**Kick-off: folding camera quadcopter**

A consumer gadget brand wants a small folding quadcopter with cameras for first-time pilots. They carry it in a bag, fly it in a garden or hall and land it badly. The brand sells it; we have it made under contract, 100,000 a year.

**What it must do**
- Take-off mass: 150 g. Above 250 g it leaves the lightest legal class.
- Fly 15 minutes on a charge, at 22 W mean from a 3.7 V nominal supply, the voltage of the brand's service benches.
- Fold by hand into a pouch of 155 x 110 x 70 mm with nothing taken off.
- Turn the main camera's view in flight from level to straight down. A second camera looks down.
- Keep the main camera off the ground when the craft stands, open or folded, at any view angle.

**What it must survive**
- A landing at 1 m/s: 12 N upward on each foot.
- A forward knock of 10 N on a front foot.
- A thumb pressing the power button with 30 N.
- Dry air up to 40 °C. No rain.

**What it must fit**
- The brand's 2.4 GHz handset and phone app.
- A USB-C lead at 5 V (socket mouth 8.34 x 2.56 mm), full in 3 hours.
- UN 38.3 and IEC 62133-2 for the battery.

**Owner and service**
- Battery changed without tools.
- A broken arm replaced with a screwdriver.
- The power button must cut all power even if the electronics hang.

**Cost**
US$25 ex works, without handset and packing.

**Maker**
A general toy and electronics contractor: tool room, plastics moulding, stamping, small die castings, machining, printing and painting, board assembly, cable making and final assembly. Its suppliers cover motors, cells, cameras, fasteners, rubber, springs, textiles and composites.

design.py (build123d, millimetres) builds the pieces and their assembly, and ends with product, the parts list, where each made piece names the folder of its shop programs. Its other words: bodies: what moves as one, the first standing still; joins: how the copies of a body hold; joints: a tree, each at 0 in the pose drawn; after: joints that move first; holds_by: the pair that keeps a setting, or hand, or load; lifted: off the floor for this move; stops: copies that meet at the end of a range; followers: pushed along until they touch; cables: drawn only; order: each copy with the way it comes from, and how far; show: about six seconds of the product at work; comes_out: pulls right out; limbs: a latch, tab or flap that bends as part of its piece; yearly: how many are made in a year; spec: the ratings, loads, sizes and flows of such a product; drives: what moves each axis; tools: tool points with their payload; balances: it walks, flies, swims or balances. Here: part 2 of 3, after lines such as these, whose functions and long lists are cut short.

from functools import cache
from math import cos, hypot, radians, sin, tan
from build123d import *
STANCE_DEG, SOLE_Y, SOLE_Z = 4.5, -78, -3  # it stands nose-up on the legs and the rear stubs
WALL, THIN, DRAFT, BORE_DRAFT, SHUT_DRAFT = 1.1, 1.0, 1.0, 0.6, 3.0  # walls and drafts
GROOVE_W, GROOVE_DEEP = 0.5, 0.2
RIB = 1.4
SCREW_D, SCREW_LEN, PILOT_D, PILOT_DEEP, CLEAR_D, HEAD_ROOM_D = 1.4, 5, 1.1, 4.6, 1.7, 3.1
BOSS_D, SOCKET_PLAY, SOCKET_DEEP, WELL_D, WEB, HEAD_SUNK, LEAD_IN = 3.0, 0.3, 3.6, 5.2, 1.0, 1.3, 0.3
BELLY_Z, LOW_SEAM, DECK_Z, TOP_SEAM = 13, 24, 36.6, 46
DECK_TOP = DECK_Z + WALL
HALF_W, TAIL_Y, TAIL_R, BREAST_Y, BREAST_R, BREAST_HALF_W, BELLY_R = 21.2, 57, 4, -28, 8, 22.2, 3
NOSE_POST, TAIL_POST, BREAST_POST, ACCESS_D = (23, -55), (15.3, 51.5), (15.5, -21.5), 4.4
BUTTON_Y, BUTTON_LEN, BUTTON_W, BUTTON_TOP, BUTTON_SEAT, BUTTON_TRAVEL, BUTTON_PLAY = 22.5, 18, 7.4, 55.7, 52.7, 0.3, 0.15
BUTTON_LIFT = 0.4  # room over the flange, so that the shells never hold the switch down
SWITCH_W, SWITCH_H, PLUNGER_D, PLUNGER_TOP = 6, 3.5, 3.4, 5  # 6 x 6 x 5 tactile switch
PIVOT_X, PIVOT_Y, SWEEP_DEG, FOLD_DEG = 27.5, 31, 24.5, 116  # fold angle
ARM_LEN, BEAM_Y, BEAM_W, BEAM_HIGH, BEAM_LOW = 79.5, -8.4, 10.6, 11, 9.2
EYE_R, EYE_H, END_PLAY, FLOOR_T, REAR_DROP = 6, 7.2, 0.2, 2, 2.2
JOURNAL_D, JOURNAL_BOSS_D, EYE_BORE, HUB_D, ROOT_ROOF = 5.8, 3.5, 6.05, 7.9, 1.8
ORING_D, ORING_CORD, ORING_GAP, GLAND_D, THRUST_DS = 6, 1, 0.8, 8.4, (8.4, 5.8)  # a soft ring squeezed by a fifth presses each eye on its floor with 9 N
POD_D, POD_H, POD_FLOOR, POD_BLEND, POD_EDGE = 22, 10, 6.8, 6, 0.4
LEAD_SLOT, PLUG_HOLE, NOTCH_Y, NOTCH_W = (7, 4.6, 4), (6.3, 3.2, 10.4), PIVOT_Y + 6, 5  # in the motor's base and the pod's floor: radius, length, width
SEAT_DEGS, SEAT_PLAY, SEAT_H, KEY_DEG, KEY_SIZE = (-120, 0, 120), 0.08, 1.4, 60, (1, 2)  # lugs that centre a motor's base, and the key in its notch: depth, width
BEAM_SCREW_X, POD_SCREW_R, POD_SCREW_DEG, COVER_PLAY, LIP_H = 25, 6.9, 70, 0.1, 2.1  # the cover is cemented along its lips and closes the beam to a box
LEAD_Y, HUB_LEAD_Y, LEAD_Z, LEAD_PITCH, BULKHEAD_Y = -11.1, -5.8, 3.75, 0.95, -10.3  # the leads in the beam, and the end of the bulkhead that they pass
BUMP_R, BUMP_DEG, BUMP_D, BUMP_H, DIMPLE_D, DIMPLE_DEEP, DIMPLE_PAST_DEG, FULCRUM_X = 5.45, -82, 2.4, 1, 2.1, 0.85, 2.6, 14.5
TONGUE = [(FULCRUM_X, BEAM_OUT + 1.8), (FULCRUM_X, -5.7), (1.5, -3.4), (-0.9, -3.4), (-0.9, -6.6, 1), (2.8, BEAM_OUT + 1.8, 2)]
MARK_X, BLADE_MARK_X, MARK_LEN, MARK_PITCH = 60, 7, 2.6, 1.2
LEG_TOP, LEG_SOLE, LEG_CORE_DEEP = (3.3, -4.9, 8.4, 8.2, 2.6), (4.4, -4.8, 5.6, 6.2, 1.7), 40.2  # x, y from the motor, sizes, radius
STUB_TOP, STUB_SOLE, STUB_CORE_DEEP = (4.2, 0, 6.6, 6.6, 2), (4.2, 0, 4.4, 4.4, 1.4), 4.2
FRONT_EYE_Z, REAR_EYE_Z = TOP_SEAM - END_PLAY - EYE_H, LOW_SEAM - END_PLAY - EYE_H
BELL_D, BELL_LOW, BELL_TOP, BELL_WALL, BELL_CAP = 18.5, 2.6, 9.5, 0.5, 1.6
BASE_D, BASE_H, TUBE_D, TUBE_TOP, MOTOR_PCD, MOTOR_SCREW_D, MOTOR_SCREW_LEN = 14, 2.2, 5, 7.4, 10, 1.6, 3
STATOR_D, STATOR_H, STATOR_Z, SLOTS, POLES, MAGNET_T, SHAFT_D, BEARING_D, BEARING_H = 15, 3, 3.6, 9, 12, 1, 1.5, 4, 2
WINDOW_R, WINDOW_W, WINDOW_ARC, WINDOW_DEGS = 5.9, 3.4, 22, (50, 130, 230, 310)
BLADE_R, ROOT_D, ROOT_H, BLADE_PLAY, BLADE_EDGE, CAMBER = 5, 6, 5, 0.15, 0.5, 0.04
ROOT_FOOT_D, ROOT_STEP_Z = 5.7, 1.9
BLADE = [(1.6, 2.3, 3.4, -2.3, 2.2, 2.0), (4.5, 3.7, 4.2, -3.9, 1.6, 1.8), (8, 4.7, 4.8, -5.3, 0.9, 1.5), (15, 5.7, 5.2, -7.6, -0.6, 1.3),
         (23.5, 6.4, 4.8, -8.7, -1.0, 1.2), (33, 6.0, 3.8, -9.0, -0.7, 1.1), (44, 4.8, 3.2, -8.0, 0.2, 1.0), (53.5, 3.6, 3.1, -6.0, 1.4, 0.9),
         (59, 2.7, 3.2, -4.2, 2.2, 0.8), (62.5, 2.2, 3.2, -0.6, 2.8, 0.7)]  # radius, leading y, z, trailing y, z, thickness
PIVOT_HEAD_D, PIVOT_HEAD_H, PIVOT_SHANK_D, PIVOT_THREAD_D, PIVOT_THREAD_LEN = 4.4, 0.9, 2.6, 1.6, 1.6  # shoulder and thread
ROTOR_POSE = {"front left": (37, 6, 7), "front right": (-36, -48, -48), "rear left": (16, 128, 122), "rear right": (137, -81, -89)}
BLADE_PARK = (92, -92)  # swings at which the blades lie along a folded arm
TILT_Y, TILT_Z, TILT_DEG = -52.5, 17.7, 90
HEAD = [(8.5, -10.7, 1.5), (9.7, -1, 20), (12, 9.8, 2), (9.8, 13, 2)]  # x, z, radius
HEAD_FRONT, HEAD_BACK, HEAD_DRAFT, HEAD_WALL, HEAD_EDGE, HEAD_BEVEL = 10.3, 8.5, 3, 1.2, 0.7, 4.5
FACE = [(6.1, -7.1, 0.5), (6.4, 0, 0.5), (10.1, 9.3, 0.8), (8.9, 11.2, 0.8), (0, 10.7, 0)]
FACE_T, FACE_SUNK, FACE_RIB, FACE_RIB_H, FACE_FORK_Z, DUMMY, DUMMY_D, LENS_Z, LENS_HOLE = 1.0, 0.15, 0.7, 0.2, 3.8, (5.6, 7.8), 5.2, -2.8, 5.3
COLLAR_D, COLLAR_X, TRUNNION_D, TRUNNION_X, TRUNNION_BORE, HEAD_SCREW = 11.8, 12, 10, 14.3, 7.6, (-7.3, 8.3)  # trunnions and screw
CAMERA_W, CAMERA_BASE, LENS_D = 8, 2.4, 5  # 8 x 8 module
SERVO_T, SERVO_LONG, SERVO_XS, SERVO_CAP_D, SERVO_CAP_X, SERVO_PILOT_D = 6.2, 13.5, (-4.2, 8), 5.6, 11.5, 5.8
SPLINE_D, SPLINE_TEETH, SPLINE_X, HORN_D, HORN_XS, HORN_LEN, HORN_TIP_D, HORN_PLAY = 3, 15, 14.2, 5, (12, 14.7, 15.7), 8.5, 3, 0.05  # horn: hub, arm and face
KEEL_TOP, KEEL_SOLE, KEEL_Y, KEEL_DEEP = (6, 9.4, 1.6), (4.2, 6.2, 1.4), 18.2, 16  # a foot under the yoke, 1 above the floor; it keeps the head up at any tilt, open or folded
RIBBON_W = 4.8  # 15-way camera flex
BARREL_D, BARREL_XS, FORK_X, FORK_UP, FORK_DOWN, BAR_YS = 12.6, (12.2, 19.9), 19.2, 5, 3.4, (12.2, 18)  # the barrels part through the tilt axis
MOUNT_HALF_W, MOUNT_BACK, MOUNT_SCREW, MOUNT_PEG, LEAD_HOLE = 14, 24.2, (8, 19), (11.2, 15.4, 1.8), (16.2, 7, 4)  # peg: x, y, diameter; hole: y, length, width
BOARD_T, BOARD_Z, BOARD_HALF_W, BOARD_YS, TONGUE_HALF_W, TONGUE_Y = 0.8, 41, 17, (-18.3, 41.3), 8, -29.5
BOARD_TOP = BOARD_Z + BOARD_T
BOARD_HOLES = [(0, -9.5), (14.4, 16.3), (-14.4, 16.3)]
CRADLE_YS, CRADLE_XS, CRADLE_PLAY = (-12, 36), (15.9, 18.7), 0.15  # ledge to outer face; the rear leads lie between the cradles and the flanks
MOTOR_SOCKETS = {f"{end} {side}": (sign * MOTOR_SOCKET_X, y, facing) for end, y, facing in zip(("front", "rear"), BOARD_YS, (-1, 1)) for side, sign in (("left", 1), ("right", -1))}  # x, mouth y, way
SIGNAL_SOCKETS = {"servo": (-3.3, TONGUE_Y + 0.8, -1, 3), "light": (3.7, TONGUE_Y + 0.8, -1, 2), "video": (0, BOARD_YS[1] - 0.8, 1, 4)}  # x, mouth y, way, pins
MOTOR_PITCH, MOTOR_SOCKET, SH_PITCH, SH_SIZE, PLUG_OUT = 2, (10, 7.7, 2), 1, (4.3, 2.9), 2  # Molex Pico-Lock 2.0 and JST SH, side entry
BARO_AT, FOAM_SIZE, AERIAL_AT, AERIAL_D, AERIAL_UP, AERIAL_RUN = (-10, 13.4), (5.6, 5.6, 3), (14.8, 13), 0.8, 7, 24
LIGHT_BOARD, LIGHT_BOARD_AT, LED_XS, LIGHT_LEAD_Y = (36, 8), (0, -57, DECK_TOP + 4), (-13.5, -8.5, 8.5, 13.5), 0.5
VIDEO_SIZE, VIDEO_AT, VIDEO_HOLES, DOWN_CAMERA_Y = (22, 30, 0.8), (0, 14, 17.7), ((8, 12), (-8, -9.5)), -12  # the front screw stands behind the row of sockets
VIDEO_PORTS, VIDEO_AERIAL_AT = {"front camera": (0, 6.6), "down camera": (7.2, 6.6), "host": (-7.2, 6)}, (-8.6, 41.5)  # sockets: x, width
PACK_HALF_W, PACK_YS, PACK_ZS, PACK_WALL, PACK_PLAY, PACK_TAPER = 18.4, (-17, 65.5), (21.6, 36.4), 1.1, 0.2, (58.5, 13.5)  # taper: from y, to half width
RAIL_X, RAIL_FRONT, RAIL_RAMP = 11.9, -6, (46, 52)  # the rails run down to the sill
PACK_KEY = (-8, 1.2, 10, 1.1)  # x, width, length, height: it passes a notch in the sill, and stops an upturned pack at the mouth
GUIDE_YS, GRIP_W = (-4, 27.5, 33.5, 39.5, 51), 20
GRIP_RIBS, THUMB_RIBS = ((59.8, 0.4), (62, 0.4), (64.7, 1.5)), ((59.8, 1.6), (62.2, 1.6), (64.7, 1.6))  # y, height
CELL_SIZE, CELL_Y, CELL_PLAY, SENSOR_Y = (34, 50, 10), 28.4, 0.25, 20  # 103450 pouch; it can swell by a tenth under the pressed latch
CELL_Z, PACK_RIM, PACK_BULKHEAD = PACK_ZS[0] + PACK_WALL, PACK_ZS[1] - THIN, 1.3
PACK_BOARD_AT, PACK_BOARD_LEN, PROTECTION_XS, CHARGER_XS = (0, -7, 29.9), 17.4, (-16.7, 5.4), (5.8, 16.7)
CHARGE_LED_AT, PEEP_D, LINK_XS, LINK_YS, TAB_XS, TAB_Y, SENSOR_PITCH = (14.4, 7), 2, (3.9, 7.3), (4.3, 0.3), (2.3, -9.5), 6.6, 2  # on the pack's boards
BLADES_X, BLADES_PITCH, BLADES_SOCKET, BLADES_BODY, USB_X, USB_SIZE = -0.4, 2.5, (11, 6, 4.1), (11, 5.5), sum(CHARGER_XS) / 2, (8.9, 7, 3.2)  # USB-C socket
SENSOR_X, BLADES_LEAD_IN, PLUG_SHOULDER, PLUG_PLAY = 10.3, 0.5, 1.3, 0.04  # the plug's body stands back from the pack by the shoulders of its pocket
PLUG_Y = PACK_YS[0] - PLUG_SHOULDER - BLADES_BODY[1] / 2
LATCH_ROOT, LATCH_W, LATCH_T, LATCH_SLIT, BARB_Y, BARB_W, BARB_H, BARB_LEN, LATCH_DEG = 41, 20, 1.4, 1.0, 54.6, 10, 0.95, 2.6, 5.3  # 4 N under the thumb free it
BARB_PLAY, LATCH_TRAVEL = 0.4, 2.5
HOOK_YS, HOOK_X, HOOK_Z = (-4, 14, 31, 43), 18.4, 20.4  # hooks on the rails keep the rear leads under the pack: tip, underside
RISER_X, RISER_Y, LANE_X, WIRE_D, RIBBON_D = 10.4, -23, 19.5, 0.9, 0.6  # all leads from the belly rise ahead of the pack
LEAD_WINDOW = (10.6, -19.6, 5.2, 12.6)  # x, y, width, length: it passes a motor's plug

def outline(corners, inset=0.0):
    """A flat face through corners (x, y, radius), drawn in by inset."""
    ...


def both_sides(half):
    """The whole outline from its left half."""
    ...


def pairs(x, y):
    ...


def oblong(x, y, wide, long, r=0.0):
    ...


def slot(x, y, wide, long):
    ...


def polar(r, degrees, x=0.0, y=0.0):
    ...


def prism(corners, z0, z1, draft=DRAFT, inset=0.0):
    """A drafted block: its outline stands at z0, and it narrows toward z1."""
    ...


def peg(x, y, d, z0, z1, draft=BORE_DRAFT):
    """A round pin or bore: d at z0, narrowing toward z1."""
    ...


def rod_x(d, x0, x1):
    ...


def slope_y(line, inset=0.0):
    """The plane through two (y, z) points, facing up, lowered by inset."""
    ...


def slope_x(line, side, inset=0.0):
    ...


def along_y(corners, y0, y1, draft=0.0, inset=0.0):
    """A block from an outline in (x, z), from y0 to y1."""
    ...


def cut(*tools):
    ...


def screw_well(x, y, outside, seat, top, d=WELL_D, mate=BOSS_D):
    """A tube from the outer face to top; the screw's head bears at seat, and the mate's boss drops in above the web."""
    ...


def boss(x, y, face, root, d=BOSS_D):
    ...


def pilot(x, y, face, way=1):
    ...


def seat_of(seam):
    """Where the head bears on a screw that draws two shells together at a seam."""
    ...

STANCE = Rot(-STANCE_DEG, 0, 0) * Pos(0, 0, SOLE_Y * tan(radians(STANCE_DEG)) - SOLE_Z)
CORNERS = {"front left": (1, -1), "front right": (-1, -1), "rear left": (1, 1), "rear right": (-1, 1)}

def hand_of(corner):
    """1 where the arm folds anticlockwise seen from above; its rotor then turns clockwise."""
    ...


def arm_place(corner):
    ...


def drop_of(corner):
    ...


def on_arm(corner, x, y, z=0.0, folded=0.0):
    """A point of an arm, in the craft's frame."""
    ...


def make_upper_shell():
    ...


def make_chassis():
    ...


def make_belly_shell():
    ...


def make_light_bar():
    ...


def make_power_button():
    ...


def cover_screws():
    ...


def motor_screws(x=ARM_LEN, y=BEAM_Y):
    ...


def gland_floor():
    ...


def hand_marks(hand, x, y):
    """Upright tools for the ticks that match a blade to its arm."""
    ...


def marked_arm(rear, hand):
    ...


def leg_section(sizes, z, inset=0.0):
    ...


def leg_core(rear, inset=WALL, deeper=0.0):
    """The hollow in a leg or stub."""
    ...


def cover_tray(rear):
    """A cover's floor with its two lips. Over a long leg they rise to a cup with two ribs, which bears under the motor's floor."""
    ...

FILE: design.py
def detent_tongue():
    """It tapers toward its bump, so that it bends evenly."""
    with BuildPart() as part:
        add(prism([(x + 0.2 * (x == FULCRUM_X), *rest) for x, *rest in TONGUE], 0, LIP_H, BORE_DRAFT))
        split(bisect_by=slope_x(((0, WALL), (FULCRUM_X, LIP_H)), 1), keep=Keep.BOTTOM)
        cut(peg(0, 0, HUB_D + 0.5, -1, LIP_H + 1, 0))
        add(peg(*polar(BUMP_R, BUMP_DEG), BUMP_D, 0, -BUMP_H, 45))
    return part.part


@cache
def arm_cover(rear):
    drop, corner = rear * REAR_DROP, "rear right" if rear else "front left"
    top, sole, long = (STUB_TOP, STUB_SOLE, 6.2) if rear else (LEG_TOP, LEG_SOLE, FRONT_EYE_Z - SOLE_Z + 0.5)
    with BuildPart() as leg:
        loft([leg_section(top, -drop), leg_section(sole, -drop - long)], ruled=True)
        split(bisect_by=Plane((STANCE * arm_place(corner)).inverse()))
        fillet(leg.faces().sort_by(Axis.Z)[0].edges(), 0.8)
    with BuildPart() as part:
        add([cover_tray(rear), detent_tongue(), leg.part])
        cut(leg_core(rear))
        for x, y in cover_screws():
            screw_well(x, y, -drop, HEAD_SUNK - drop, HEAD_SUNK + WEB - drop)
    return part.part


def handed(shape, hand):
    with BuildPart() as part:
        add(shape if hand > 0 else shape.mirror(Plane.XZ))
    return part.part


def make_front_left_arm():
    return marked_arm(False, 1)


def make_front_right_arm():
    return marked_arm(False, -1)


def make_rear_left_arm():
    return marked_arm(True, -1)


def make_rear_right_arm():
    return marked_arm(True, 1)


def make_front_left_leg_cover():
    return handed(arm_cover(False), 1)


def make_front_right_leg_cover():
    return handed(arm_cover(False), -1)


def make_rear_left_arm_cover():
    return handed(arm_cover(True), -1)


def make_rear_right_arm_cover():
    return handed(arm_cover(True), 1)


# ---------------------------------------------------------------- blades
def blade_rows(count=21):
    """The blade's table at even steps, on a smooth curve through its rows."""
    rows, out = BLADE, []
    rate = lambda k: [(b - a) / (rows[min(k + 1, len(rows) - 1)][0] - rows[max(k - 1, 0)][0]) for a, b in zip(rows[max(k - 1, 0)], rows[min(k + 1, len(rows) - 1)])]
    for i in range(count):
        r = rows[0][0] + (rows[-1][0] - rows[0][0]) * i / (count - 1)
        k = min(sum(row[0] <= r for row in rows), len(rows) - 1) - 1
        h = rows[k + 1][0] - rows[k][0]
        t = (r - rows[k][0]) / h
        out.append([(1 + 2 * t) * (1 - t) ** 2 * a + t * (1 - t) ** 2 * h * p + t * t * (3 - 2 * t) * b + t * t * (t - 1) * h * q for a, b, p, q in zip(rows[k], rows[k + 1], rate(k), rate(k + 1))])
    return out


def aerofoil(row, side):
    """Points of the upper (1) or lower (-1) skin or the camber line (0), from the leading edge back."""
    r, lead_y, lead_z, trail_y, trail_z, thick = row
    points = []
    for t in (0, 0.12, 0.3, 0.5, 0.75, 1):
        swell = sin(radians(180 * t ** 0.7))
        z = lead_z + (trail_z - lead_z) * t + CAMBER * (lead_y - trail_y) * swell + side * (BLADE_EDGE + (thick - BLADE_EDGE) * swell) / 2
        points.append(Vector(r, lead_y + (trail_y - lead_y) * t, z))
    return points


def skin_line(points):
    return Edge.make_spline(points, parameters=[0, 0.12, 0.3, 0.5, 0.75, 1])


@cache
def blade():
    """The anticlockwise blade."""
    sections = []
    for row in blade_rows():
        upper, lower = aerofoil(row, 1), aerofoil(row, -1)
        sections.append(Face(Wire([skin_line(upper), Edge.make_line(upper[-1], lower[-1]), skin_line(lower), Edge.make_line(lower[0], upper[0])])))
    with BuildPart() as part:
        loft(sections)
        add([peg(0, 0, ROOT_FOOT_D, BLADE_PLAY / 2, ROOT_STEP_Z, 0), peg(0, 0, ROOT_D, ROOT_STEP_Z, ROOT_H, 0)])
        cut(peg(0, 0, PIVOT_SHANK_D + BLADE_PLAY, -1, ROOT_H, 0), peg(0, 0, PIVOT_HEAD_D + 0.2, ROOT_H - PIVOT_HEAD_H - BLADE_PLAY / 2, ROOT_H + 1, 0))
    return part.part


def marked_blade(hand):
    with BuildPart() as ticks:
        add(hand_marks(hand, BLADE_MARK_X, 0))
        cut(*[blade().moved(Pos(0, 0, -GROOVE_DEEP - sunk)) for sunk in (0, 1)], prism(oblong(0, 0, 40, 40), -6, BLADE[2][2] / 2, 0))
    with BuildPart() as part:
        add(blade())
        cut(ticks.part)
    return handed(part.part, -hand)


def make_blade_a():
    return marked_blade(1)


def make_blade_b():
    return marked_blade(-1)


# ---------------------------------------------------------------- camera head and yoke
@cache
def head_half(way, inset):
    """The front (-1) or back (1) of the head, without the trunnions."""
    deep = (HEAD_BACK if way > 0 else HEAD_FRONT) - inset
    with BuildPart() as part:
        add(along_y(both_sides(HEAD), 0, way * deep, HEAD_DRAFT, inset))
        if not inset:
            fillet(part.faces().sort_by(Axis.Y)[-1 if way > 0 else 0].edges(), HEAD_EDGE)
        if way > 0:
            split(bisect_by=slope_y(((HEAD_BACK - HEAD_BEVEL, HEAD[0][1]), (HEAD_BACK, HEAD[0][1] + HEAD_BEVEL)), -inset))
    return part.part


def trunnions(way):
    """Collars and journals; their end faces lean for draft."""
    with BuildPart() as part:
        for d, x in ((COLLAR_D, COLLAR_X), (TRUNNION_D, TRUNNION_X)):
            add(rod_x(d, -x - 1, x + 1) & along_y(oblong(0, 0, 2 * x, 20), 0, way * 8, DRAFT))
    return part.part


def trunnion_bores():
    """The right one passes the leads; the left one centres the servo by its cap."""
    return rod_x(TRUNNION_BORE, -20, 0) + rod_x(SERVO_PILOT_D, 0, 20)


def head_shell(way):
    add([head_half(way, 0), trunnions(way)])
    cut(head_half(way, HEAD_WALL), trunnion_bores())


def make_camera_front():
    inside = HEAD_WALL - HEAD_FRONT
    with BuildPart() as part:
        head_shell(-1)
        add(boss(*HEAD_SCREW, -1.5, -inside + 0.1).moved(Rot(90, 0, 0)))
        cut(pilot(*HEAD_SCREW, -1.5).moved(Rot(90, 0, 0)))
        for x in (1, -1):  # ribs that set the camera module
            add(along_y(oblong(x * (CAMERA_W + HEAD_WALL + 0.2) / 2, LENS_Z, HEAD_WALL, 5), inside - 0.1, inside + 2.8))
        cut(along_y(both_sides(FACE), -HEAD_FRONT - 1, FACE_SUNK - HEAD_FRONT, inset=-0.08), peg(0, LENS_Z, LENS_HOLE, 5, 12, 0).moved(Rot(90, 0, 0)))
    return part.part


def make_camera_back():
    inside = HEAD_BACK - HEAD_WALL
    with BuildPart() as well:
        screw_well(*HEAD_SCREW, -HEAD_BACK, -1.5 - WEB, 0)
        add(prism(oblong(HEAD_SCREW[0] - 3.4, HEAD_SCREW[1], 2.8, 3.4), 0.5 - HEAD_BACK, 0, BORE_DRAFT))  # web to the side wall
        add(head_half(1, 0).moved(Rot(-90, 0, 0)), mode=Mode.INTERSECT)
    with BuildPart() as part:
        head_shell(1)
        add(well.part.moved(Rot(90, 0, 0)))
        cut(peg(*HEAD_SCREW, HEAD_ROOM_D + 0.1, -HEAD_BACK - 0.5, -inside + 1).moved(Rot(90, 0, 0)))
        for x in (SERVO_XS[0] + 3, SERVO_XS[1] - 2.5):  # ribs that bed the servo
            add(along_y(oblong(x, 3.7, THIN + 0.1, 12), inside + 0.1, SERVO_T / 2, BORE_DRAFT))
        add(along_y(oblong(2, SERVO_LONG - SERVO_T / 2 + 1, 6, 1.8), inside + 0.1, 0.2, BORE_DRAFT) & head_half(1, HEAD_WALL / 2))
    return part.part


def make_camera_faceplate():
    face = both_sides(FACE)
    with BuildPart() as part:
        add(prism(face, 0, FACE_T, 0))
        add(prism(face, FACE_T, FACE_T + FACE_RIB_H, 0) - prism(face, FACE_T, FACE_T + FACE_RIB_H, 0, FACE_RIB))
        with BuildSketch(Plane.XY.offset(FACE_T)):
            for x, z in ((0, FACE[4][1] - 0.4), *pairs(FACE[1][0] - 0.4, FACE[1][1] + 0.2)):
                SlotCenterPoint((x / 2, (z + FACE_FORK_Z) / 2), (x, z), FACE_RIB - 0.1)
        extrude(amount=FACE_RIB_H)
        for x, z in pairs(*DUMMY):
            add(peg(x, z, DUMMY_D, FACE_T, FACE_T + FACE_RIB_H, 0))
            cut(peg(x, z, DUMMY_D / 2.5, FACE_T + FACE_RIB_H, FACE_T, 30))
        cut(peg(0, LENS_Z, LENS_HOLE, FACE_T + 0.1, -0.1, 10))
    return part.part


@cache
def yoke_body(way, inset):
    """The upper (1) or lower (-1) half of the yoke: barrels, fork and mounting block."""
    x0, x1 = BARREL_XS
    fork = both_sides([(x0, BAR_YS[0], 0), (x0, 0, 0), (FORK_X, 0, 0), (FORK_X, BAR_YS[1], 4)])
    block = oblong(0, (BAR_YS[0] + MOUNT_BACK) / 2, 2 * MOUNT_HALF_W, MOUNT_BACK - BAR_YS[0], 2)
    with BuildPart() as part:
        add(prism(fork, 0, way * ((FORK_UP if way > 0 else FORK_DOWN) - inset), 2, inset))
        add(prism(block, 0, way * ((DECK_Z - TILT_Z if way > 0 else FORK_DOWN + 0.6) - inset), 1.5, inset + 0.05))
        for side in (1, -1):
            add(rod_x(BARREL_D - 2 * inset, 0, side * 30) & prism(oblong(side * (x0 + x1) / 2, 0, x1 - x0, 20), 0, way * 8, inset=inset))
    return part.part


def yoke_shell(way):
    add(yoke_body(way, 0))
    cut(yoke_body(way, WALL), trunnion_seats(), yoke_notch())
    # a web in the left fork bears on the tip of the servo's horn, which is free to slide along it
    add(yoke_body(way, WALL / 2) & prism(oblong(sum(BARREL_XS) / 2, HORN_LEN, 10, RIB), way * 8, way * (HORN_TIP_D + HORN_PLAY) / 2, BORE_DRAFT))


def trunnion_seats():
    return rod_x(TRUNNION_D + 0.2, -BARREL_XS[0] - 2, BARREL_XS[0] + 2)


def yoke_notch():
    return along_y(oblong(0, 0, RIBBON_W + 1.8, 2.4, 0.8), MOUNT_BACK - 2, MOUNT_BACK + 10)


def make_yoke():
    top = DECK_Z - TILT_Z
    with BuildPart() as part:
        yoke_shell(1)
        for x, y in pairs(*MOUNT_SCREW):
            add(boss(x, y, -0.7, top - 0.5))
            cut(pilot(x, y, -0.7), pilot(x, y, top, -1))
        for x, y in pairs(*MOUNT_PEG[:2]):  # pegs that locate it in the deck
            add([peg(x, y, MOUNT_PEG[2], top - 0.1, top + WALL, 0), peg(x, y, MOUNT_PEG[2], top + WALL, top + WALL + 0.5, 35)])
        cut(prism(slot(0, *LEAD_HOLE), top - 2, top + 1, 0))
    return part.part


def keel(inset):
    """The foot under the yoke, or with an inset the hollow in it."""
    top, sole = inset - FORK_DOWN - 0.5, inset - KEEL_DEEP
    return Solid.make_loft([outline(oblong(0, KEEL_Y, *size), inset).moved(Pos(0, 0, z)).outer_wire() for size, z in ((KEEL_TOP, top), (KEEL_SOLE, sole))], True)


def make_yoke_cap():
    with BuildPart() as part:
        yoke_shell(-1)
        add(keel(0))
        fillet(part.faces().sort_by(Axis.Z)[0].edges(), 0.8)
        cut(keel(WALL))
        for x, y in pairs(*MOUNT_SCREW):
            screw_well(x, y, -FORK_DOWN - 0.6, -0.7 - WEB, 0)
    return part.part


# ---------------------------------------------------------------- battery pack
def pack_plan():
    """Its tail stands 8 out of the craft, to be pinched between thumb and finger."""
    return both_sides([(PACK_HALF_W, PACK_YS[0], 1.5), (PACK_HALF_W, PACK_TAPER[0], 2), (PACK_TAPER[1], PACK_YS[1], 2)])


def pack_notches():
    """Openings in the front wall, which set the two sockets sideways, and in the back wall for the latch."""
    low, rim = PACK_BOARD_AT[2] + BOARD_T, PACK_RIM
    spread = 2 * (rim + 0.1 - low) * tan(radians(SHUT_DRAFT)) + 0.1
    return [*[prism(oblong(x, PACK_YS[0] - 5, wide + spread, 13.2), rim + 0.1, low - 0.1, SHUT_DRAFT) for x, wide in ((BLADES_X, BLADES_SOCKET[0]), (USB_X, USB_SIZE[0]))],
            prism(oblong(0, PACK_YS[1] + 5, LATCH_W + 2 * LATCH_SLIT, 13.2), rim + 0.1, PACK_ZS[1] - LATCH_T - LATCH_TRAVEL, SHUT_DRAFT)]


def make_battery_case():
    low, rim = PACK_ZS[0], PACK_RIM
    with BuildPart() as part:
        add(prism(pack_plan(), rim, low, BORE_DRAFT))
        fillet(part.faces().sort_by(Axis.Z)[0].edges(), 0.8)
        cut(prism(pack_plan(), rim, CELL_Z, BORE_DRAFT, PACK_WALL))
        for x, y in pairs(CHARGER_XS[1] - 0.3, -5.5) + pairs(CHARGER_XS[1] - 0.3, 5.5) + [((PROTECTION_XS[1] + CHARGER_XS[0]) / 2, y) for y in (-1.3, 6.7)]:  # ledges for the boards
            add(prism(oblong(x, PACK_BOARD_AT[1] + y, 3, THIN + 0.4), low + 0.5, PACK_BOARD_AT[2], BORE_DRAFT))
        reach = CELL_SIZE[1] / 2 + CELL_PLAY + PACK_BULKHEAD / 2
        pressed = PACK_ZS[1] - LATCH_T - (CELL_Y + reach + PACK_BULKHEAD / 2 - LATCH_ROOT) * tan(radians(LATCH_DEG))
        for y, top in ((CELL_Y - reach, PACK_BOARD_AT[2] + BOARD_T + 0.5), (CELL_Y + reach, pressed - 0.05)):  # one wall parts the cell from the boards; the other keeps the latch off it
            add(prism(oblong(0, y, 2 * PACK_HALF_W - PACK_WALL, PACK_BULKHEAD), low + 0.5, top, BORE_DRAFT))
        add([prism(oblong(0, y, GRIP_W, WALL + 0.1, 0.3), low + 0.8, low - high) for y, high in GRIP_RIBS])
        x, wide, long, high = PACK_KEY
        add(prism(oblong(x, PACK_YS[0] + 0.3 + long / 2, wide, long, 0.4), low + 0.8, low - high))
        cut(*pack_notches())
    return part.part


def make_battery_lid():
    low, top = PACK_RIM, PACK_ZS[1]
    with BuildPart() as part:
        add(prism(pack_plan(), low, top))
        for x, y in pairs(PACK_HALF_W - PACK_WALL - 0.55, CELL_Y - 5):  # tongues that locate it for welding
            add(prism(oblong(x, y, 0.9, 50), low, low - 0.9, 0))
        add(prism(oblong(0, (LATCH_ROOT - 5 + PACK_YS[1]) / 2, LATCH_W + LATCH_SLIT, PACK_YS[1] - LATCH_ROOT + 5), low, top - LATCH_T, 0))
        for x, y in pairs((LATCH_W + LATCH_SLIT) / 2, (LATCH_ROOT + PACK_YS[1]) / 2 + 1):
            cut(prism(slot(x, y, LATCH_SLIT, PACK_YS[1] - LATCH_ROOT + 2), low - 1, top + 1, 0))
        cut(peg(CHARGE_LED_AT[0], PACK_BOARD_AT[1] + CHARGE_LED_AT[1], PEEP_D, low - 1, top + 1, 0))
        barb = [(BARB_Y, top - 0.1), (BARB_Y, top + BARB_H), (BARB_Y - 0.5, top + BARB_H), (BARB_Y - BARB_LEN, top), (BARB_Y - BARB_LEN, top - 0.1)]
        add(prism(barb, -BARB_W / 2, BARB_W / 2, 0).moved(Plane.YZ.location))
        add([prism(oblong(0, y, LATCH_W - 2, WALL, 0.3), top - 0.1, top + high) for y, high in THUMB_RIBS])
    return part.part


# ---------------------------------------------------------------- boards
def main_board_plan():
    return both_sides([(TONGUE_HALF_W, TONGUE_Y, 1), (TONGUE_HALF_W, BOARD_YS[0], 1), (BOARD_HALF_W, BOARD_YS[0], 1), (BOARD_HALF_W, BOARD_YS[1], 1)])


def make_flight_board():
    with BuildPart() as part:
        with BuildSketch():
            add(outline(main_board_plan()))
        extrude(amount=BOARD_T)
        with Locations(*BOARD_HOLES):
            Hole(CLEAR_D / 2)
        with Locations(AERIAL_AT):
            Hole(AERIAL_D / 2 + 0.05)
    return part.part


def board_plan(xs, long):
    return oblong(sum(xs) / 2, 0, xs[1] - xs[0], long, 1)


def plain_board(xs, long):
    with BuildPart() as part:
        with BuildSketch():
            add(outline(board_plan(xs, long)))
        extrude(amount=BOARD_T)
    return part.part


def make_light_board():
    return plain_board((-LIGHT_BOARD[0] / 2, LIGHT_BOARD[0] / 2), LIGHT_BOARD[1])


def make_battery_protection_board():
    return plain_board(PROTECTION_XS, PACK_BOARD_LEN)


def make_battery_charger_board():
    return plain_board(CHARGER_XS, PACK_BOARD_LEN)


# ---------------------------------------------------------------- bought parts
UP = (Align.CENTER, Align.CENTER, Align.MIN)


def cross_recess(top, wide, deep):
    for turn in (0, 90):
        cut(prism(oblong(0, 0, wide, wide / 4), top, top - deep, 0).moved(Rot(0, 0, turn)) & peg(0, 0, wide, top, top - deep, 35))


def pan_screw(d, length, head_d, head_h, point):
    with BuildPart() as part:
        Cylinder(head_d / 2, head_h, align=UP)
        fillet(part.edges().filter_by(GeomType.CIRCLE).sort_by(Axis.Z)[-1], head_h / 2)
        add([peg(0, 0, d, 0, point - length, 0), peg(0, 0, d, point - length, -length, 26)])
        cross_recess(head_h, head_d * 0.6, head_h * 0.6)
    return part.part


def make_shell_screw():
    return pan_screw(SCREW_D, SCREW_LEN, 2.7, 1.16, 1.1)


def make_motor_screw():
    return pan_screw(MOTOR_SCREW_D, MOTOR_SCREW_LEN, 3.2, 1.3, 0.2)


def make_blade_screw():
    """Its shoulder seats on the bell at z = 0, so the blade stays free."""
    with BuildPart() as part:
        add([peg(0, 0, PIVOT_HEAD_D, ROOT_H - PIVOT_HEAD_H, ROOT_H, 0), peg(0, 0, PIVOT_SHANK_D, 0, ROOT_H - PIVOT_HEAD_H, 0), peg(0, 0, PIVOT_THREAD_D, 0, -PIVOT_THREAD_LEN, 0)])
        fillet(part.edges().filter_by(GeomType.CIRCLE).sort_by(Axis.Z)[-1], 0.25)
        cross_recess(ROOT_H, 2.2, 1)
    return part.part


def make_hinge_o_ring():
    with BuildPart() as part:
        Torus((ORING_D + ORING_CORD) / 2, ORING_CORD / 2)
    return part.part


def make_motor_base():
    with BuildPart() as part:
        Cylinder(BASE_D / 2, BASE_H, align=UP)
        Cylinder(TUBE_D / 2, TUBE_TOP, align=UP)
        cut(peg(0, 0, BEARING_D - 1, 0, TUBE_TOP, 0), peg(0, 0, BEARING_D, 0, 1 + BEARING_H, 0), peg(0, 0, BEARING_D, TUBE_TOP - BEARING_H, TUBE_TOP, 0))
        cut(*[peg(x, y, MOTOR_SCREW_D, 0, BASE_H, 0) for x, y in motor_screws(0, 0)], prism(oblong(-LEAD_SLOT[0], 0, *LEAD_SLOT[1:], 1), 0, BASE_H, 0))
        cut(*[prism(oblong(BASE_D / 2, 0, 2 * KEY_SIZE[0], KEY_SIZE[1], 0.4), 0, BASE_H, 0).moved(Rot(0, 0, side * KEY_DEG)) for side in (1, -1)])
    return part.part


def make_motor_stator():
    with BuildPart() as part:
        with BuildSketch(Plane.XY.offset(STATOR_Z)):
            Circle(STATOR_D / 2)
            Circle(STATOR_D / 2 - 0.6, mode=Mode.SUBTRACT)
            with PolarLocations(STATOR_D / 2, SLOTS):
                Rectangle(2, 1, mode=Mode.SUBTRACT)
            Circle(TUBE_D / 2 + 1.2)
            Circle(TUBE_D / 2, mode=Mode.SUBTRACT)
        extrude(amount=STATOR_H)
        coil = prism(oblong(0, STATOR_Z + STATOR_H / 2, 2.3, STATOR_H + 1.8, 1), 3.4, STATOR_D / 2 - 0.5, 0).moved(Plane.YZ.location)
        with PolarLocations(0, SLOTS, 180 / SLOTS):
            add(coil)
    return part.part


def make_motor_bearing():
    with BuildPart() as part:
        Cylinder(BEARING_D / 2, BEARING_H, align=UP)
        Hole(SHAFT_D / 2 + 0.02)
    return part.part


def make_motor_bell():
    bore, cap = BELL_D / 2 - BELL_WALL, BELL_TOP - BELL_CAP
    with BuildPart() as part:
        add(peg(0, 0, BELL_D, BELL_LOW, BELL_TOP, 0))
        fillet(part.edges().filter_by(GeomType.CIRCLE).sort_by(Axis.Z)[-1], 0.7)
        cut(peg(0, 0, 2 * bore, BELL_LOW, cap, 0))
        with BuildSketch(Plane.XY.offset(STATOR_Z - 0.5)):  # magnets
            Circle(bore + 0.1)
            Circle(bore - MAGNET_T, mode=Mode.SUBTRACT)
            with PolarLocations(bore - MAGNET_T / 2, POLES):
                Rectangle(2, 0.8, mode=Mode.SUBTRACT)
        extrude(amount=STATOR_H + 1)
        with BuildSketch(Plane.XY.offset(cap)):
            for degrees in WINDOW_DEGS:
                SlotArc(Edge.make_circle(WINDOW_R, start_angle=degrees - WINDOW_ARC / 2, end_angle=degrees + WINDOW_ARC / 2), WINDOW_W)
        extrude(amount=BELL_CAP, mode=Mode.SUBTRACT)
        add([peg(0, 0, SHAFT_D, 0.3, cap, 0), peg(0, 0, 2.4, TUBE_TOP + 0.05, cap, 0), peg(0, 0, 2.8, 0.6, 0.95, 0)])  # shaft, its collar and clip
        cut(peg(0, 0, 2.8, BELL_TOP - 0.3, BELL_TOP, 0) - peg(0, 0, SHAFT_D, cap, BELL_TOP, 0))
        cut(*[peg(x, y, PIVOT_THREAD_D, cap, BELL_TOP, 0) for x, y in pairs(BLADE_R, 0)])
    return part.part


def make_camera_module():
    """Its lens looks along -z from the face at z = 0."""
    with BuildPart() as part:
        Box(CAMERA_W, CAMERA_W, CAMERA_BASE + 1, align=UP)
        add(peg(0, 0, LENS_D - 0.2, 0, -1.1, 0))
    return part.part


def make_lens():
    with BuildPart() as part:
        add(peg(0, 0, 3.2, -1.1, -1.5, 0))
        fillet(part.edges().filter_by(GeomType.CIRCLE).sort_by(Axis.Z)[0], 0.35)
    return part.part


def make_tilt_servo():
    with BuildPart() as part:
        add(prism(oblong(0, (SERVO_LONG - SERVO_T) / 2, SERVO_T, SERVO_LONG, 0.6), *SERVO_XS, 0).moved(Plane.YZ.location))
        add(rod_x(SERVO_CAP_D, SERVO_XS[1], SERVO_CAP_X))
        cut(rod_x(3.5, SERVO_XS[1], SERVO_CAP_X), rod_x(4.7, SERVO_XS[1], SERVO_XS[1] + 1.1))
    return part.part


def spline(x0, x1, play=0.0):
    teeth = [polar(SPLINE_D / 2 + play - 0.2 * (k % 2), k * 180 / SPLINE_TEETH) for k in range(2 * SPLINE_TEETH)]
    return prism(teeth, x0, x1, 0).moved(Plane.YZ.location)


def make_tilt_servo_output():
    with BuildPart() as part:
        add([rod_x(4.5, SERVO_XS[1] + 0.05, SERVO_XS[1] + 1.05), rod_x(3.4, SERVO_XS[1] + 1, SERVO_CAP_X), spline(SERVO_CAP_X, SPLINE_X)])  # last gear, journal and spline
        cut(rod_x(PILOT_D, SPLINE_X - PILOT_DEEP, SPLINE_X))
    return part.part


def make_servo_horn():
    hub, arm_from, face = HORN_XS
    with BuildPart() as part:
        with BuildSketch(Plane.YZ.offset(arm_from)):
            SlotCenterPoint((HORN_LEN / 2, 0), (HORN_LEN + 0.8, 0), HORN_TIP_D)
        extrude(amount=face - arm_from)
        add(rod_x(HORN_D, hub, face))
        cut(spline(hub, SPLINE_X, 0.01), rod_x(CLEAR_D, hub, face))
    return part.part


def make_power_switch():
    with BuildPart() as part:
        Box(SWITCH_W, SWITCH_W, SWITCH_H, align=UP)
        cut(peg(0, 0, PLUNGER_D + 0.1, 1.5, SWITCH_H, 0))
    return part.part


def make_power_switch_plunger():
    with BuildPart() as part:
        add(peg(0, 0, PLUNGER_D, 1.5 + BUTTON_TRAVEL, PLUNGER_TOP, 0))
    return part.part

def connector(wide, deep, high, pins, pitch):
    """A side-entry socket with its keyed plug; the mouth is at y = 0 and looks along +y."""
    with BuildPart() as part:
        add([prism(oblong(0, -deep / 2, wide, deep), 0, high, 0), prism(oblong(0, PLUG_OUT / 2, wide - 1, PLUG_OUT), 0.3, high - 0.3, 0)])
        cut(prism(oblong(0, -deep / 4, pitch, deep / 2), high - 0.4, high, 0))
        cut(*[along_y(oblong((k - (pins - 1) / 2) * pitch, high / 2, pitch * 0.6, high / 2), PLUG_OUT - 0.3, PLUG_OUT) for k in range(pins)])
    return part.part


def make_motor_connector():
    return connector(*MOTOR_SOCKET, 3, MOTOR_PITCH)


def signal_connector(use):
    pins = SIGNAL_SOCKETS[use][3]
    return connector(pins * SH_PITCH + 2, *SH_SIZE, pins, SH_PITCH)


def contact_blades(play, end=4.5, draft=0.0):
    z = PACK_BOARD_AT[2] + BOARD_T + BLADES_SOCKET[2] / 2
    start = PACK_YS[0] - (0 if draft else PLUG_SHOULDER)
    return [along_y(oblong(BLADES_X + (k - 1.5) * BLADES_PITCH, z, 0.6 + play, 2.8 + play), start, PACK_YS[0] + end, draft) for k in range(4)]


def make_battery_plug():
    with BuildPart() as part:
        add(prism(oblong(BLADES_X, PLUG_Y, *BLADES_BODY), PACK_BOARD_AT[2] + BOARD_T, BOARD_Z, 0))
        add(contact_blades(0))
    return part.part


def make_battery_socket():
    low = PACK_BOARD_AT[2] + BOARD_T
    with BuildPart() as part:
        add(prism(oblong(BLADES_X, PACK_YS[0] + BLADES_SOCKET[1] / 2, *BLADES_SOCKET[:2]), low, low + BLADES_SOCKET[2], 0))
        cut(*contact_blades(0.02, 4.7), *contact_blades(2 * BLADES_LEAD_IN, 1, 30))  # funnels lead the blades in
    return part.part


def make_usb_socket():
    """USB-C receptacle, mouth 8.34 x 2.56."""
    wide, deep, high = USB_SIZE
    with BuildPart() as part:
        add(along_y(oblong(0, high / 2, wide, high, 1.2), 0, deep))
        cut(along_y(slot(0, high / 2, 8.34, 2.56), 0, 6.2))
        add(along_y(oblong(0, high / 2, 6.7, 0.7), 1.5, 6.3))
    return part.part


def make_cell():
    with BuildPart() as part:
        Box(*CELL_SIZE, align=UP)
        fillet(part.edges().filter_by(Axis.Y), 2)
    return part.part


def make_cell_thermistor():
    with BuildPart() as part:
        Box(3, 2, 0.6, align=UP)
    return part.part


def make_video_module():
    wide, long, thick = VIDEO_SIZE
    with BuildPart() as part:
        add(prism(oblong(0, 0, wide, long, 1), 0, thick, 0))
        add(prism(oblong(0, 0, 14, 14, 0.5), thick, thick + 1.6, 0))  # screening can
        add([prism(oblong(x, 1.5 - long / 2, across, 3), thick, thick + 1.8, 0) for x, across in VIDEO_PORTS.values()])
        with Locations(*VIDEO_HOLES):
            Hole(CLEAR_D / 2)
    return part.part


def make_video_antenna():
    with BuildPart() as part:
        Box(3, 24, 0.8, align=UP)
    return part.part


def make_control_antenna():
    """A quarter wave at 2.4 GHz."""
    with BuildPart() as part:
        with BuildLine() as path:
            FilletPolyline((0, 0, -BOARD_T), (0, 0, AERIAL_UP), (0, -AERIAL_RUN, AERIAL_UP), radius=2.5)
        with BuildSketch(Plane.XY.offset(-BOARD_T)):
            Circle(AERIAL_D / 2)
        sweep(path=path.line)
        add(peg(0, 0, 1.5, 0, 0.5, 30))  # solder fillet
    return part.part


def make_barometer_foam():
    with BuildPart() as part:
        Box(*FOAM_SIZE, align=UP)
        Box(3.4, 3.4, 1.4, align=UP, mode=Mode.SUBTRACT)
    return part.part


# ---------------------------------------------------------------- assembly
HEAD_PLACE = Pos(0, TILT_Y, TILT_Z)
FACE_FORWARD, HEAD_DOWN = Rot(90, 0, 0), Rot(180, 0, 0)  # z turned toward the nose, and toward the floor
LENS_PLACES = [HEAD_PLACE * Pos(0, HEAD_WALL - HEAD_FRONT, LENS_Z) * Rot(-90, 0, 0), Pos(0, DOWN_CAMERA_Y, BELLY_Z + WALL)]


def base_place(corner):
    return arm_place(corner) * Pos(ARM_LEN, hand_of(corner) * BEAM_Y, POD_FLOOR - drop_of(corner))


def bell_place(corner):
    return Pos(base_place(corner).position) * Rot(0, 0, ROTOR_POSE[corner][0])


def pivot_place(corner, k):
    return bell_place(corner) * Rot(0, 0, 180 * k) * Pos(BLADE_R, 0, BELL_TOP)


def blade_places(hand):
    return [pivot_place(c, k) * Rot(0, 0, -hand * ROTOR_POSE[c][1 + k]) for c in CORNERS if hand_of(c) == hand for k in (0, 1)]


def socket_place(x, y, way, *_):
    return Pos(x, y, BOARD_TOP) * Rot(0, 0, 90 - 90 * way)


def from_below(spots, z):
    return [Pos(x, y, z) * HEAD_DOWN for x, y in spots]


# every thread-forming screw, by what it fastens
SCREWS = {**{c: [Pos(on_arm(c, x, y, HEAD_SUNK - drop_of(c))) * HEAD_DOWN for x, y in cover_screws()] for c in CORNERS},
          "head": [HEAD_PLACE * Pos(HEAD_SCREW[0], 1.5 + WEB, HEAD_SCREW[1]) * Rot(-90, 0, 0)],
          "horn": [HEAD_PLACE * Pos(HORN_XS[2], 0, 0) * Rot(0, 90, 0)],
          "yoke cap": [HEAD_PLACE * place for place in from_below(pairs(*MOUNT_SCREW), -0.7 - WEB)],
          "yoke": [Pos(x, TILT_Y + y, DECK_TOP) for x, y in pairs(*MOUNT_SCREW)],
          "board": [Pos(x, y, BOARD_TOP) for x, y in BOARD_HOLES],
          "video": [Pos(VIDEO_AT) * Pos(x, y, VIDEO_SIZE[2]) for x, y in VIDEO_HOLES],
          "belly": from_below(pairs(PIVOT_X, PIVOT_Y) + pairs(*BREAST_POST), seat_of(LOW_SEAM)),
          "top": from_below(pairs(PIVOT_X, -PIVOT_Y) + pairs(*NOSE_POST) + pairs(*TAIL_POST), seat_of(TOP_SEAM))}

if __name__ == "__main__":
    blade_a, blade_b, shell_screw, motor_screw, blade_screw = make_blade_a(), make_blade_b(), make_shell_screw(), make_motor_screw(), make_blade_screw()
    base, stator, bearing, bell = make_motor_base(), make_motor_stator(), make_motor_bearing(), make_motor_bell()
    module, lens, motor_connector = make_camera_module(), make_lens(), make_motor_connector()
    assembly = Compound(children=[
        STANCE * make_chassis(),  # Chassis-1
        STANCE * make_upper_shell(),  # Upper shell-1
        STANCE * make_belly_shell(),  # Belly shell-1
        STANCE * make_light_bar(),  # Light bar-1
        STANCE * Pos(0, BUTTON_Y, BUTTON_SEAT - BUTTON_LIFT) * make_power_button(),  # Power button-1
        STANCE * arm_place("front left") * make_front_left_arm(),  # Front left arm-1
        STANCE * arm_place("front right") * make_front_right_arm(),  # Front right arm-1
        STANCE * arm_place("rear left") * make_rear_left_arm(),  # Rear left arm-1
        STANCE * arm_place("rear right") * make_rear_right_arm(),  # Rear right arm-1
        STANCE * arm_place("front left") * make_front_left_leg_cover(),  # Front left leg cover-1
        STANCE * arm_place("front right") * make_front_right_leg_cover(),  # Front right leg cover-1
        STANCE * arm_place("rear left") * make_rear_left_arm_cover(),  # Rear left arm cover-1
        STANCE * arm_place("rear right") * make_rear_right_arm_cover(),  # Rear right arm cover-1
        *[STANCE * arm_place(c) * Pos(0, 0, gland_floor() + ORING_GAP / 2) * make_hinge_o_ring() for c in CORNERS],  # Hinge O-ring
        *[STANCE * base_place(c) * base for c in CORNERS],  # Motor base
        *[STANCE * base_place(c) * stator for c in CORNERS],  # Motor stator
        *[STANCE * base_place(c) * Pos(0, 0, z) * bearing for c in CORNERS for z in (1, TUBE_TOP - BEARING_H)],  # Motor bearing
        *[STANCE * bell_place(c) * bell for c in CORNERS],  # Motor bell
        *[STANCE * base_place(c) * place * motor_screw for c in CORNERS for place in from_below(motor_screws(0, 0), -WALL)],  # Motor screw
        *[STANCE * place * blade_a for place in blade_places(1)],  # Propeller blade A
        *[STANCE * place * blade_b for place in blade_places(-1)],  # Propeller blade B
        *[STANCE * pivot_place(c, k) * blade_screw for c in CORNERS for k in (0, 1)],  # Blade screw
        STANCE * HEAD_PLACE * make_yoke(),  # Camera yoke-1
        STANCE * HEAD_PLACE * make_yoke_cap(),  # Camera yoke cap-1
        STANCE * HEAD_PLACE * make_camera_front(),  # Camera front-1
        STANCE * HEAD_PLACE * make_camera_back(),  # Camera back-1
        STANCE * HEAD_PLACE * Pos(0, FACE_SUNK - HEAD_FRONT, 0) * FACE_FORWARD * make_camera_faceplate(),  # Camera faceplate-1
        STANCE * HEAD_PLACE * make_tilt_servo(),  # Tilt servo-1
        STANCE * HEAD_PLACE * make_tilt_servo_output(),  # Tilt servo output-1
        STANCE * HEAD_PLACE * make_servo_horn(),  # Servo horn-1
        *[STANCE * place * module for place in LENS_PLACES],  # Camera module
        *[STANCE * place * lens for place in LENS_PLACES],  # Camera lens
        STANCE * Pos(0, 0, BOARD_Z) * make_flight_board(),  # Flight board-1
        *[STANCE * socket_place(*MOTOR_SOCKETS[c]) * motor_connector for c in CORNERS],  # Motor connector
        STANCE * socket_place(*SIGNAL_SOCKETS["servo"]) * signal_connector("servo"),  # Servo connector-1
        STANCE * socket_place(*SIGNAL_SOCKETS["light"]) * signal_connector("light"),  # Light connector-1
        STANCE * socket_place(*SIGNAL_SOCKETS["video"]) * signal_connector("video"),  # Video connector-1
        STANCE * Pos(0, BUTTON_Y, BOARD_TOP) * make_power_switch(),  # Power switch-1
        STANCE * Pos(0, BUTTON_Y, BOARD_TOP) * make_power_switch_plunger(),  # Power switch plunger-1
        STANCE * Pos(*BARO_AT, BOARD_TOP) * make_barometer_foam(),  # Barometer foam-1
        STANCE * Pos(*AERIAL_AT, BOARD_TOP) * make_control_antenna(),  # Control antenna-1
        STANCE * make_battery_plug(),  # Battery plug-1
        STANCE * Pos(LIGHT_BOARD_AT) * FACE_FORWARD * make_light_board(),  # Light board-1
        STANCE * Pos(VIDEO_AT) * make_video_module(),  # Video module-1
        STANCE * Pos(*VIDEO_AERIAL_AT, BELLY_Z + WALL) * make_video_antenna(),  # Video antenna-1
        STANCE * make_battery_case(),  # Battery case-1
        STANCE * make_battery_lid(),  # Battery lid-1
        STANCE * Pos(0, CELL_Y, CELL_Z) * make_cell(),  # Battery cell-1
        STANCE * Pos(SENSOR_X, SENSOR_Y, CELL_Z + CELL_SIZE[2]) * make_cell_thermistor(),  # Cell thermistor-1
        STANCE * Pos(PACK_BOARD_AT) * make_battery_protection_board(),  # Battery protection board-1
        STANCE * Pos(PACK_BOARD_AT) * make_battery_charger_board(),  # Battery charger board-1
        STANCE * make_battery_socket(),  # Battery socket-1
        STANCE * Pos(USB_X, PACK_YS[0], PACK_BOARD_AT[2] + BOARD_T) * make_usb_socket(),  # USB socket-1
        *[STANCE * place * shell_screw for places in SCREWS.values() for place in places],  # Shell screw
    ])


# ---------------------------------------------------------------- product
def at(*point):
    """A point of the craft, as it stands on the floor."""
    return [round(v, 3) for v in (STANCE * Pos(*point)).position]


def way(*direction):
    return [round(v, 5) for v in (Rot(-STANCE_DEG, 0, 0) * Pos(Vector(*direction).normalized())).position]


def copies(name, numbers):
    return [f"{name}-{n}" for n in numbers]


def screws(use):
    first = sum(len(SCREWS[key]) for key in list(SCREWS)[:list(SCREWS).index(use)])
    return copies("Shell screw", range(first + 1, first + len(SCREWS[use]) + 1))


def number(corner):
    return list(CORNERS).index(corner) + 1


def arm_name(corner):
    return f"{corner.capitalize()} arm-1"


def cover_name(corner):
    return f"{corner.capitalize()} {'arm' if drop_of(corner) else 'leg'} cover-1"


def seat_name(corner):
    return "Belly shell-1" if drop_of(corner) else "Chassis-1"


def blade_name(corner, k):
    return f"Propeller blade {'A' if hand_of(corner) > 0 else 'B'}-{2 * bool(drop_of(corner)) + k + 1}"


def own(name, corner, count):
    return copies(name, range((number(corner) - 1) * count + 1, number(corner) * count + 1))


def motor_fixed(corner):
    return own("Motor base", corner, 1) + own("Motor stator", corner, 1) + own("Motor bearing", corner, 2)


def swing(corner, targets):
    return {f"{corner} blade {k + 1}": target - ROTOR_POSE[corner][1 + k] for k, target in enumerate(targets)}


def parked(corner):
    """Bell and blades turned so that both blades lie along the arm."""
    turn = -hand_of(corner) * (arm_place(corner).orientation.Z - ROTOR_POSE[corner][0]) + 90
    return {f"{corner} rotor": round((turn + 180) % 360 - 180, 1), **swing(corner, BLADE_PARK)}


def sole(corner):
    x, y, *_ = STUB_SOLE if drop_of(corner) else LEG_SOLE
    return on_arm(corner, ARM_LEN + x, BEAM_Y + y, -REAR_DROP - STUB_CORE_DEEP if drop_of(corner) else -LEG_CORE_DEEP)


def put(names, direction=None, travel=0):
    return {"put": [names] if isinstance(names, str) else names, **({"from": way(*direction), "travel": travel} if direction else {})}


ABOVE, BELOW, AHEAD, BEHIND, LEFT = (0, 0, 1), (0, 0, -1), (0, -1, 0), (0, 1, 0), (1, 0, 0)


def arm_group(corner):
    return {"group": corner, "steps": [put(arm_name(corner)), put(motor_fixed(corner) + own("Motor bell", corner, 1), ABOVE, 15), put(own("Motor screw", corner, 3), BELOW, 15),
                                       put(cover_name(corner), BELOW, 10), put(screws(corner), BELOW, 45), put(own("Hinge O-ring", corner, 1), ABOVE, 5)]}


def cable(d, finish, points):
    return {"d": d, "finish": finish, "through": [[body, at(*point), way(*direction)] for body, point, direction in points]}


def over_the_deck(sx, y, z):
    """Up through the breast ahead of the pack, and aft between the flight board and the flank, at height z."""
    x, _, wide, long = LEAD_WINDOW
    return [((sx * RISER_X, y, LOW_SEAM), ABOVE), ((sx * RISER_X, y, DECK_Z - 0.5), ABOVE), ((sx * (x + wide / 2 + 1.2), y, min(z + 0.3, BOARD_Z)), (sx, 0.1, 0.1)),
            ((sx * (LANE_X - 0.7), BOARD_YS[0] - 0.5, z), (sx * 0.6, 1, 0)), ((sx * LANE_X, CRADLE_YS[0] - 2, z), BEHIND), ((sx * LANE_X, CRADLE_YS[1] + 2, z), BEHIND)]


def phase_wire(corner, k):
    """One of a motor's three leads: down from the winding, along the arm, past the hub and through the flank.
    Folding winds 10 mm of it round the hub; the loop inside the body gives that up."""
    (sx, sy), drop, z, spread = CORNERS[corner], drop_of(corner), LEAD_Z + LEAD_PITCH * k, LEAD_PITCH * k
    local = [((ARM_LEN - 6.3, BEAM_Y + spread, POD_FLOOR + 2.7 - drop), (0, 0, -1)), ((ARM_LEN - 6.3, BEAM_Y + spread, 6.6 - drop), (0, 0, -1)),
             ((ARM_LEN - 9.3, BEAM_Y + spread, 3.6 - drop), (-1, 0, 0)), ((ARM_LEN / 2, LEAD_Y, z - drop), (-1, 0, 0)), ((BEAM_SCREW_X + 1, LEAD_Y, z - drop), (-1, 0, 0)),
             ((FULCRUM_X + RIB, LEAD_Y, z), (-1, 0, 0)), ((FULCRUM_X - 1, LEAD_Y, z), (-1, 0, 0)), ((2, HUB_LEAD_Y, z), (-1, 0, 0))]
    points = [(f"{corner} arm", on_arm(corner, *p), on_arm(corner, *d) - on_arm(corner, 0, 0)) for p, d in local]
    x, mouth, facing = MOTOR_SOCKETS[corner]
    pin, level = (x - sx * k * MOTOR_PITCH, mouth + facing * (PLUG_OUT - 0.3), BOARD_TOP + MOTOR_SOCKET[2] / 2), arm_place(corner).position.Z + z
    if drop:
        low, lane = BELLY_Z + WALL + 1.8 + spread, DECK_TOP + 1.55 + spread
        frame = [((sx * (HALF_W - 0.6), NOTCH_Y, level - 0.4), (-sx, 0, -0.2)), ((sx * (HOOK_X + 0.5), NOTCH_Y + 3, HOOK_Z - 1.8 + spread), (0, 1, -0.2)),
                 ((sx * (HOOK_X + 0.5), HOOK_YS[-1] + 1.5, HOOK_Z - 2.2 + spread), (0, 1, -0.1)), ((sx * (RAIL_X + 4.4), HOOK_YS[-1] + 4.3, low + 1.1), (-sx, 0, -0.3)),
                 ((sx * (RAIL_X + 1.9), HOOK_YS[-1] + 1.5, low), AHEAD), ((sx * (RAIL_X + 1.9), RAIL_FRONT - 5, low), AHEAD),
                 ((sx * RISER_X, RISER_Y + 3.5, low + 1.6), (0, -1, 0.8)), *over_the_deck(sx, RISER_Y - spread, lane),
                 ((sx * (LANE_X - 0.6), pin[1] + 0.5, lane + 1.5), (0, 1, 0.4)), (((sx * LANE_X + pin[0]) / 2, pin[1] + 4 + spread, pin[2] - 0.6 + spread), (-sx, 0, 0.1)), (pin, AHEAD)]
    else:
        frame = [((sx * (HALF_W - 0.6), -NOTCH_Y, level), (-sx, -0.3, 0)), ((sx * 17.5, -NOTCH_Y - 4.5, level), AHEAD), ((sx * 14, -NOTCH_Y - 8, level), (-sx, 0, 0)),
                 ((sx * 10.5, -NOTCH_Y - 4.5, level), BEHIND), ((pin[0], pin[1] - 4, pin[2]), BEHIND), (pin, BEHIND)]
    return cable(WIRE_D, ("red rubber", "black rubber", "yellow rubber")[k + 1], points + [("frame", p, d) for p, d in frame])


def head_lead(start, z, rest):
    """Out of the head through the hollow trunnion, and along the fork."""
    channel, across = -(BARREL_XS[0] + FORK_X) / 2 - 0.6, sum(BAR_YS) / 2 - 0.3
    head = start + [((-COLLAR_X, 0, z), (-1, 0, 0))]
    fork = [((channel, 3.5, z), BEHIND), ((channel, across - 4, z), BEHIND), ((channel + 4, across, z), (1, 0, 0)), ((-6, across, z), (1, 0, 0))]
    shifted = lambda p: (p[0], p[1] + TILT_Y, p[2] + TILT_Z)
    return [("camera", shifted(p), d) for p, d in head] + [("frame", shifted(p), d) for p, d in fork] + [("frame", p, d) for p, d in rest]


def signal_pin(use, k=0):
    x, mouth, facing, _ = SIGNAL_SOCKETS[use]
    return x + k * SH_PITCH, mouth + facing * (PLUG_OUT - 0.3), BOARD_TOP + SH_SIZE[1] / 2


VIDEO_PORT_Z, VIDEO_YS = VIDEO_AT[2] + VIDEO_SIZE[2] + 1, (VIDEO_AT[1] - VIDEO_SIZE[1] / 2, VIDEO_AT[1] + VIDEO_SIZE[1] / 2)
CELL_END, PACK_BOARD_TOP = CELL_Y - CELL_SIZE[1] / 2, PACK_BOARD_AT[2] + BOARD_T


def video_wire(k, finish):
    """From the video module, up the breast with the right rear motor's leads, to the flight board's tail socket."""
    x, pin = VIDEO_PORTS["host"][0], signal_pin("video", k)
    way_points = [((x + k * SH_PITCH, VIDEO_YS[0], VIDEO_PORT_Z), AHEAD), ((x - 1.5 + k * RIBBON_D, PACK_YS[0] + 0.5, VIDEO_PORT_Z), AHEAD),
                  *over_the_deck(-1, RISER_Y + 3 + k * RIBBON_D, BOARD_TOP + 0.4 + k * RIBBON_D),
                  ((-LANE_X + 5, pin[1] + 5, TOP_SEAM - 0.5 + k * RIBBON_D), (1, 0.2, 0)), ((pin[0] - 4, pin[1] + 4.5 + k * RIBBON_D, pin[2] + 1), (1, 0, -0.2)), (pin, AHEAD)]
    return cable(RIBBON_D, finish, [("frame", p, d) for p, d in way_points])


def ribbon_loop():
    """The front camera's flex stands in a loop in the breast, 20 longer than its way, so that it is plugged in with the belly held 35 off."""
    y, top = BREAST_Y + 3.3, PACK_BOARD_AT[2] - 1.5
    return [((0, BREAST_Y - 3, TILT_Z), BEHIND), ((0, y - 2, TILT_Z), BEHIND), ((0, y, TILT_Z + 2), ABOVE), ((0, y, top - 2.2), ABOVE), ((0, y + 2.2, top), BEHIND),
            ((0, y + 4.4, top - 2.2), BELOW), ((0, y + 4.4, VIDEO_PORT_Z + 2), BELOW), ((0, y + 6.4, VIDEO_PORT_Z), BEHIND), ((0, VIDEO_YS[0], VIDEO_PORT_Z), BEHIND)]


MOTOR = "brushless outrunner motor 1503, 3500 rpm/V, 3.7 V 11 W, sensorless"
SERVO = "micro servo 1.7 g, 3.7 V, plastic gears, potentiometer, 7 mN m"
SWITCH = "tactile switch 6 x 6 x 5, 1.6 N"
CAMERA = "camera module 8 x 8 with lens, 2 MP, 3.3 V 0.2 W"
SHELL, BLACK, BLADE_GREY = "#74747a plastic", "#38383b plastic", "#626268 plastic"


def made(name, finish, material="ABS"):
    return {name: {"folder": name.lower().replace(" ", "_"), "material": material, "finish": finish}}


def bought(name, what, finish, material, grams, **more):
    return {name: {"bought": what, "finish": finish, "material": material, "grams": grams, **more}}


def tapped(d, spots, top, bottom):
    return [{"male": False, "d": d, "pitch": 0.35, "from": [x, y, top], "to": [x, y, bottom]} for x, y in spots]


product = {
    "name": "Folding camera quadcopter drone",
    "yearly": 100000,
    "balances": True,
    "pieces": {
        **made("Chassis", SHELL), **made("Upper shell", SHELL), **made("Belly shell", SHELL),
        **made("Light bar", "#ecebf3 plastic", "PC"), **made("Power button", "#c9695f plastic"),
        **{k: v for c in CORNERS for name in (arm_name(c), cover_name(c)) for k, v in made(name[:-2], BLACK).items()},
        **made("Propeller blade A", BLADE_GREY, "PA6"), **made("Propeller blade B", BLADE_GREY, "PA6"),
        **made("Camera yoke", BLACK), **made("Camera yoke cap", BLACK), **made("Camera front", BLACK), **made("Camera back", BLACK),
        **made("Camera faceplate", "#4c4c50 plastic"), **made("Battery case", BLACK), **made("Battery lid", BLACK),
        **made("Flight board", "blue plastic", "FR4"), **made("Light board", "white plastic", "FR4"),
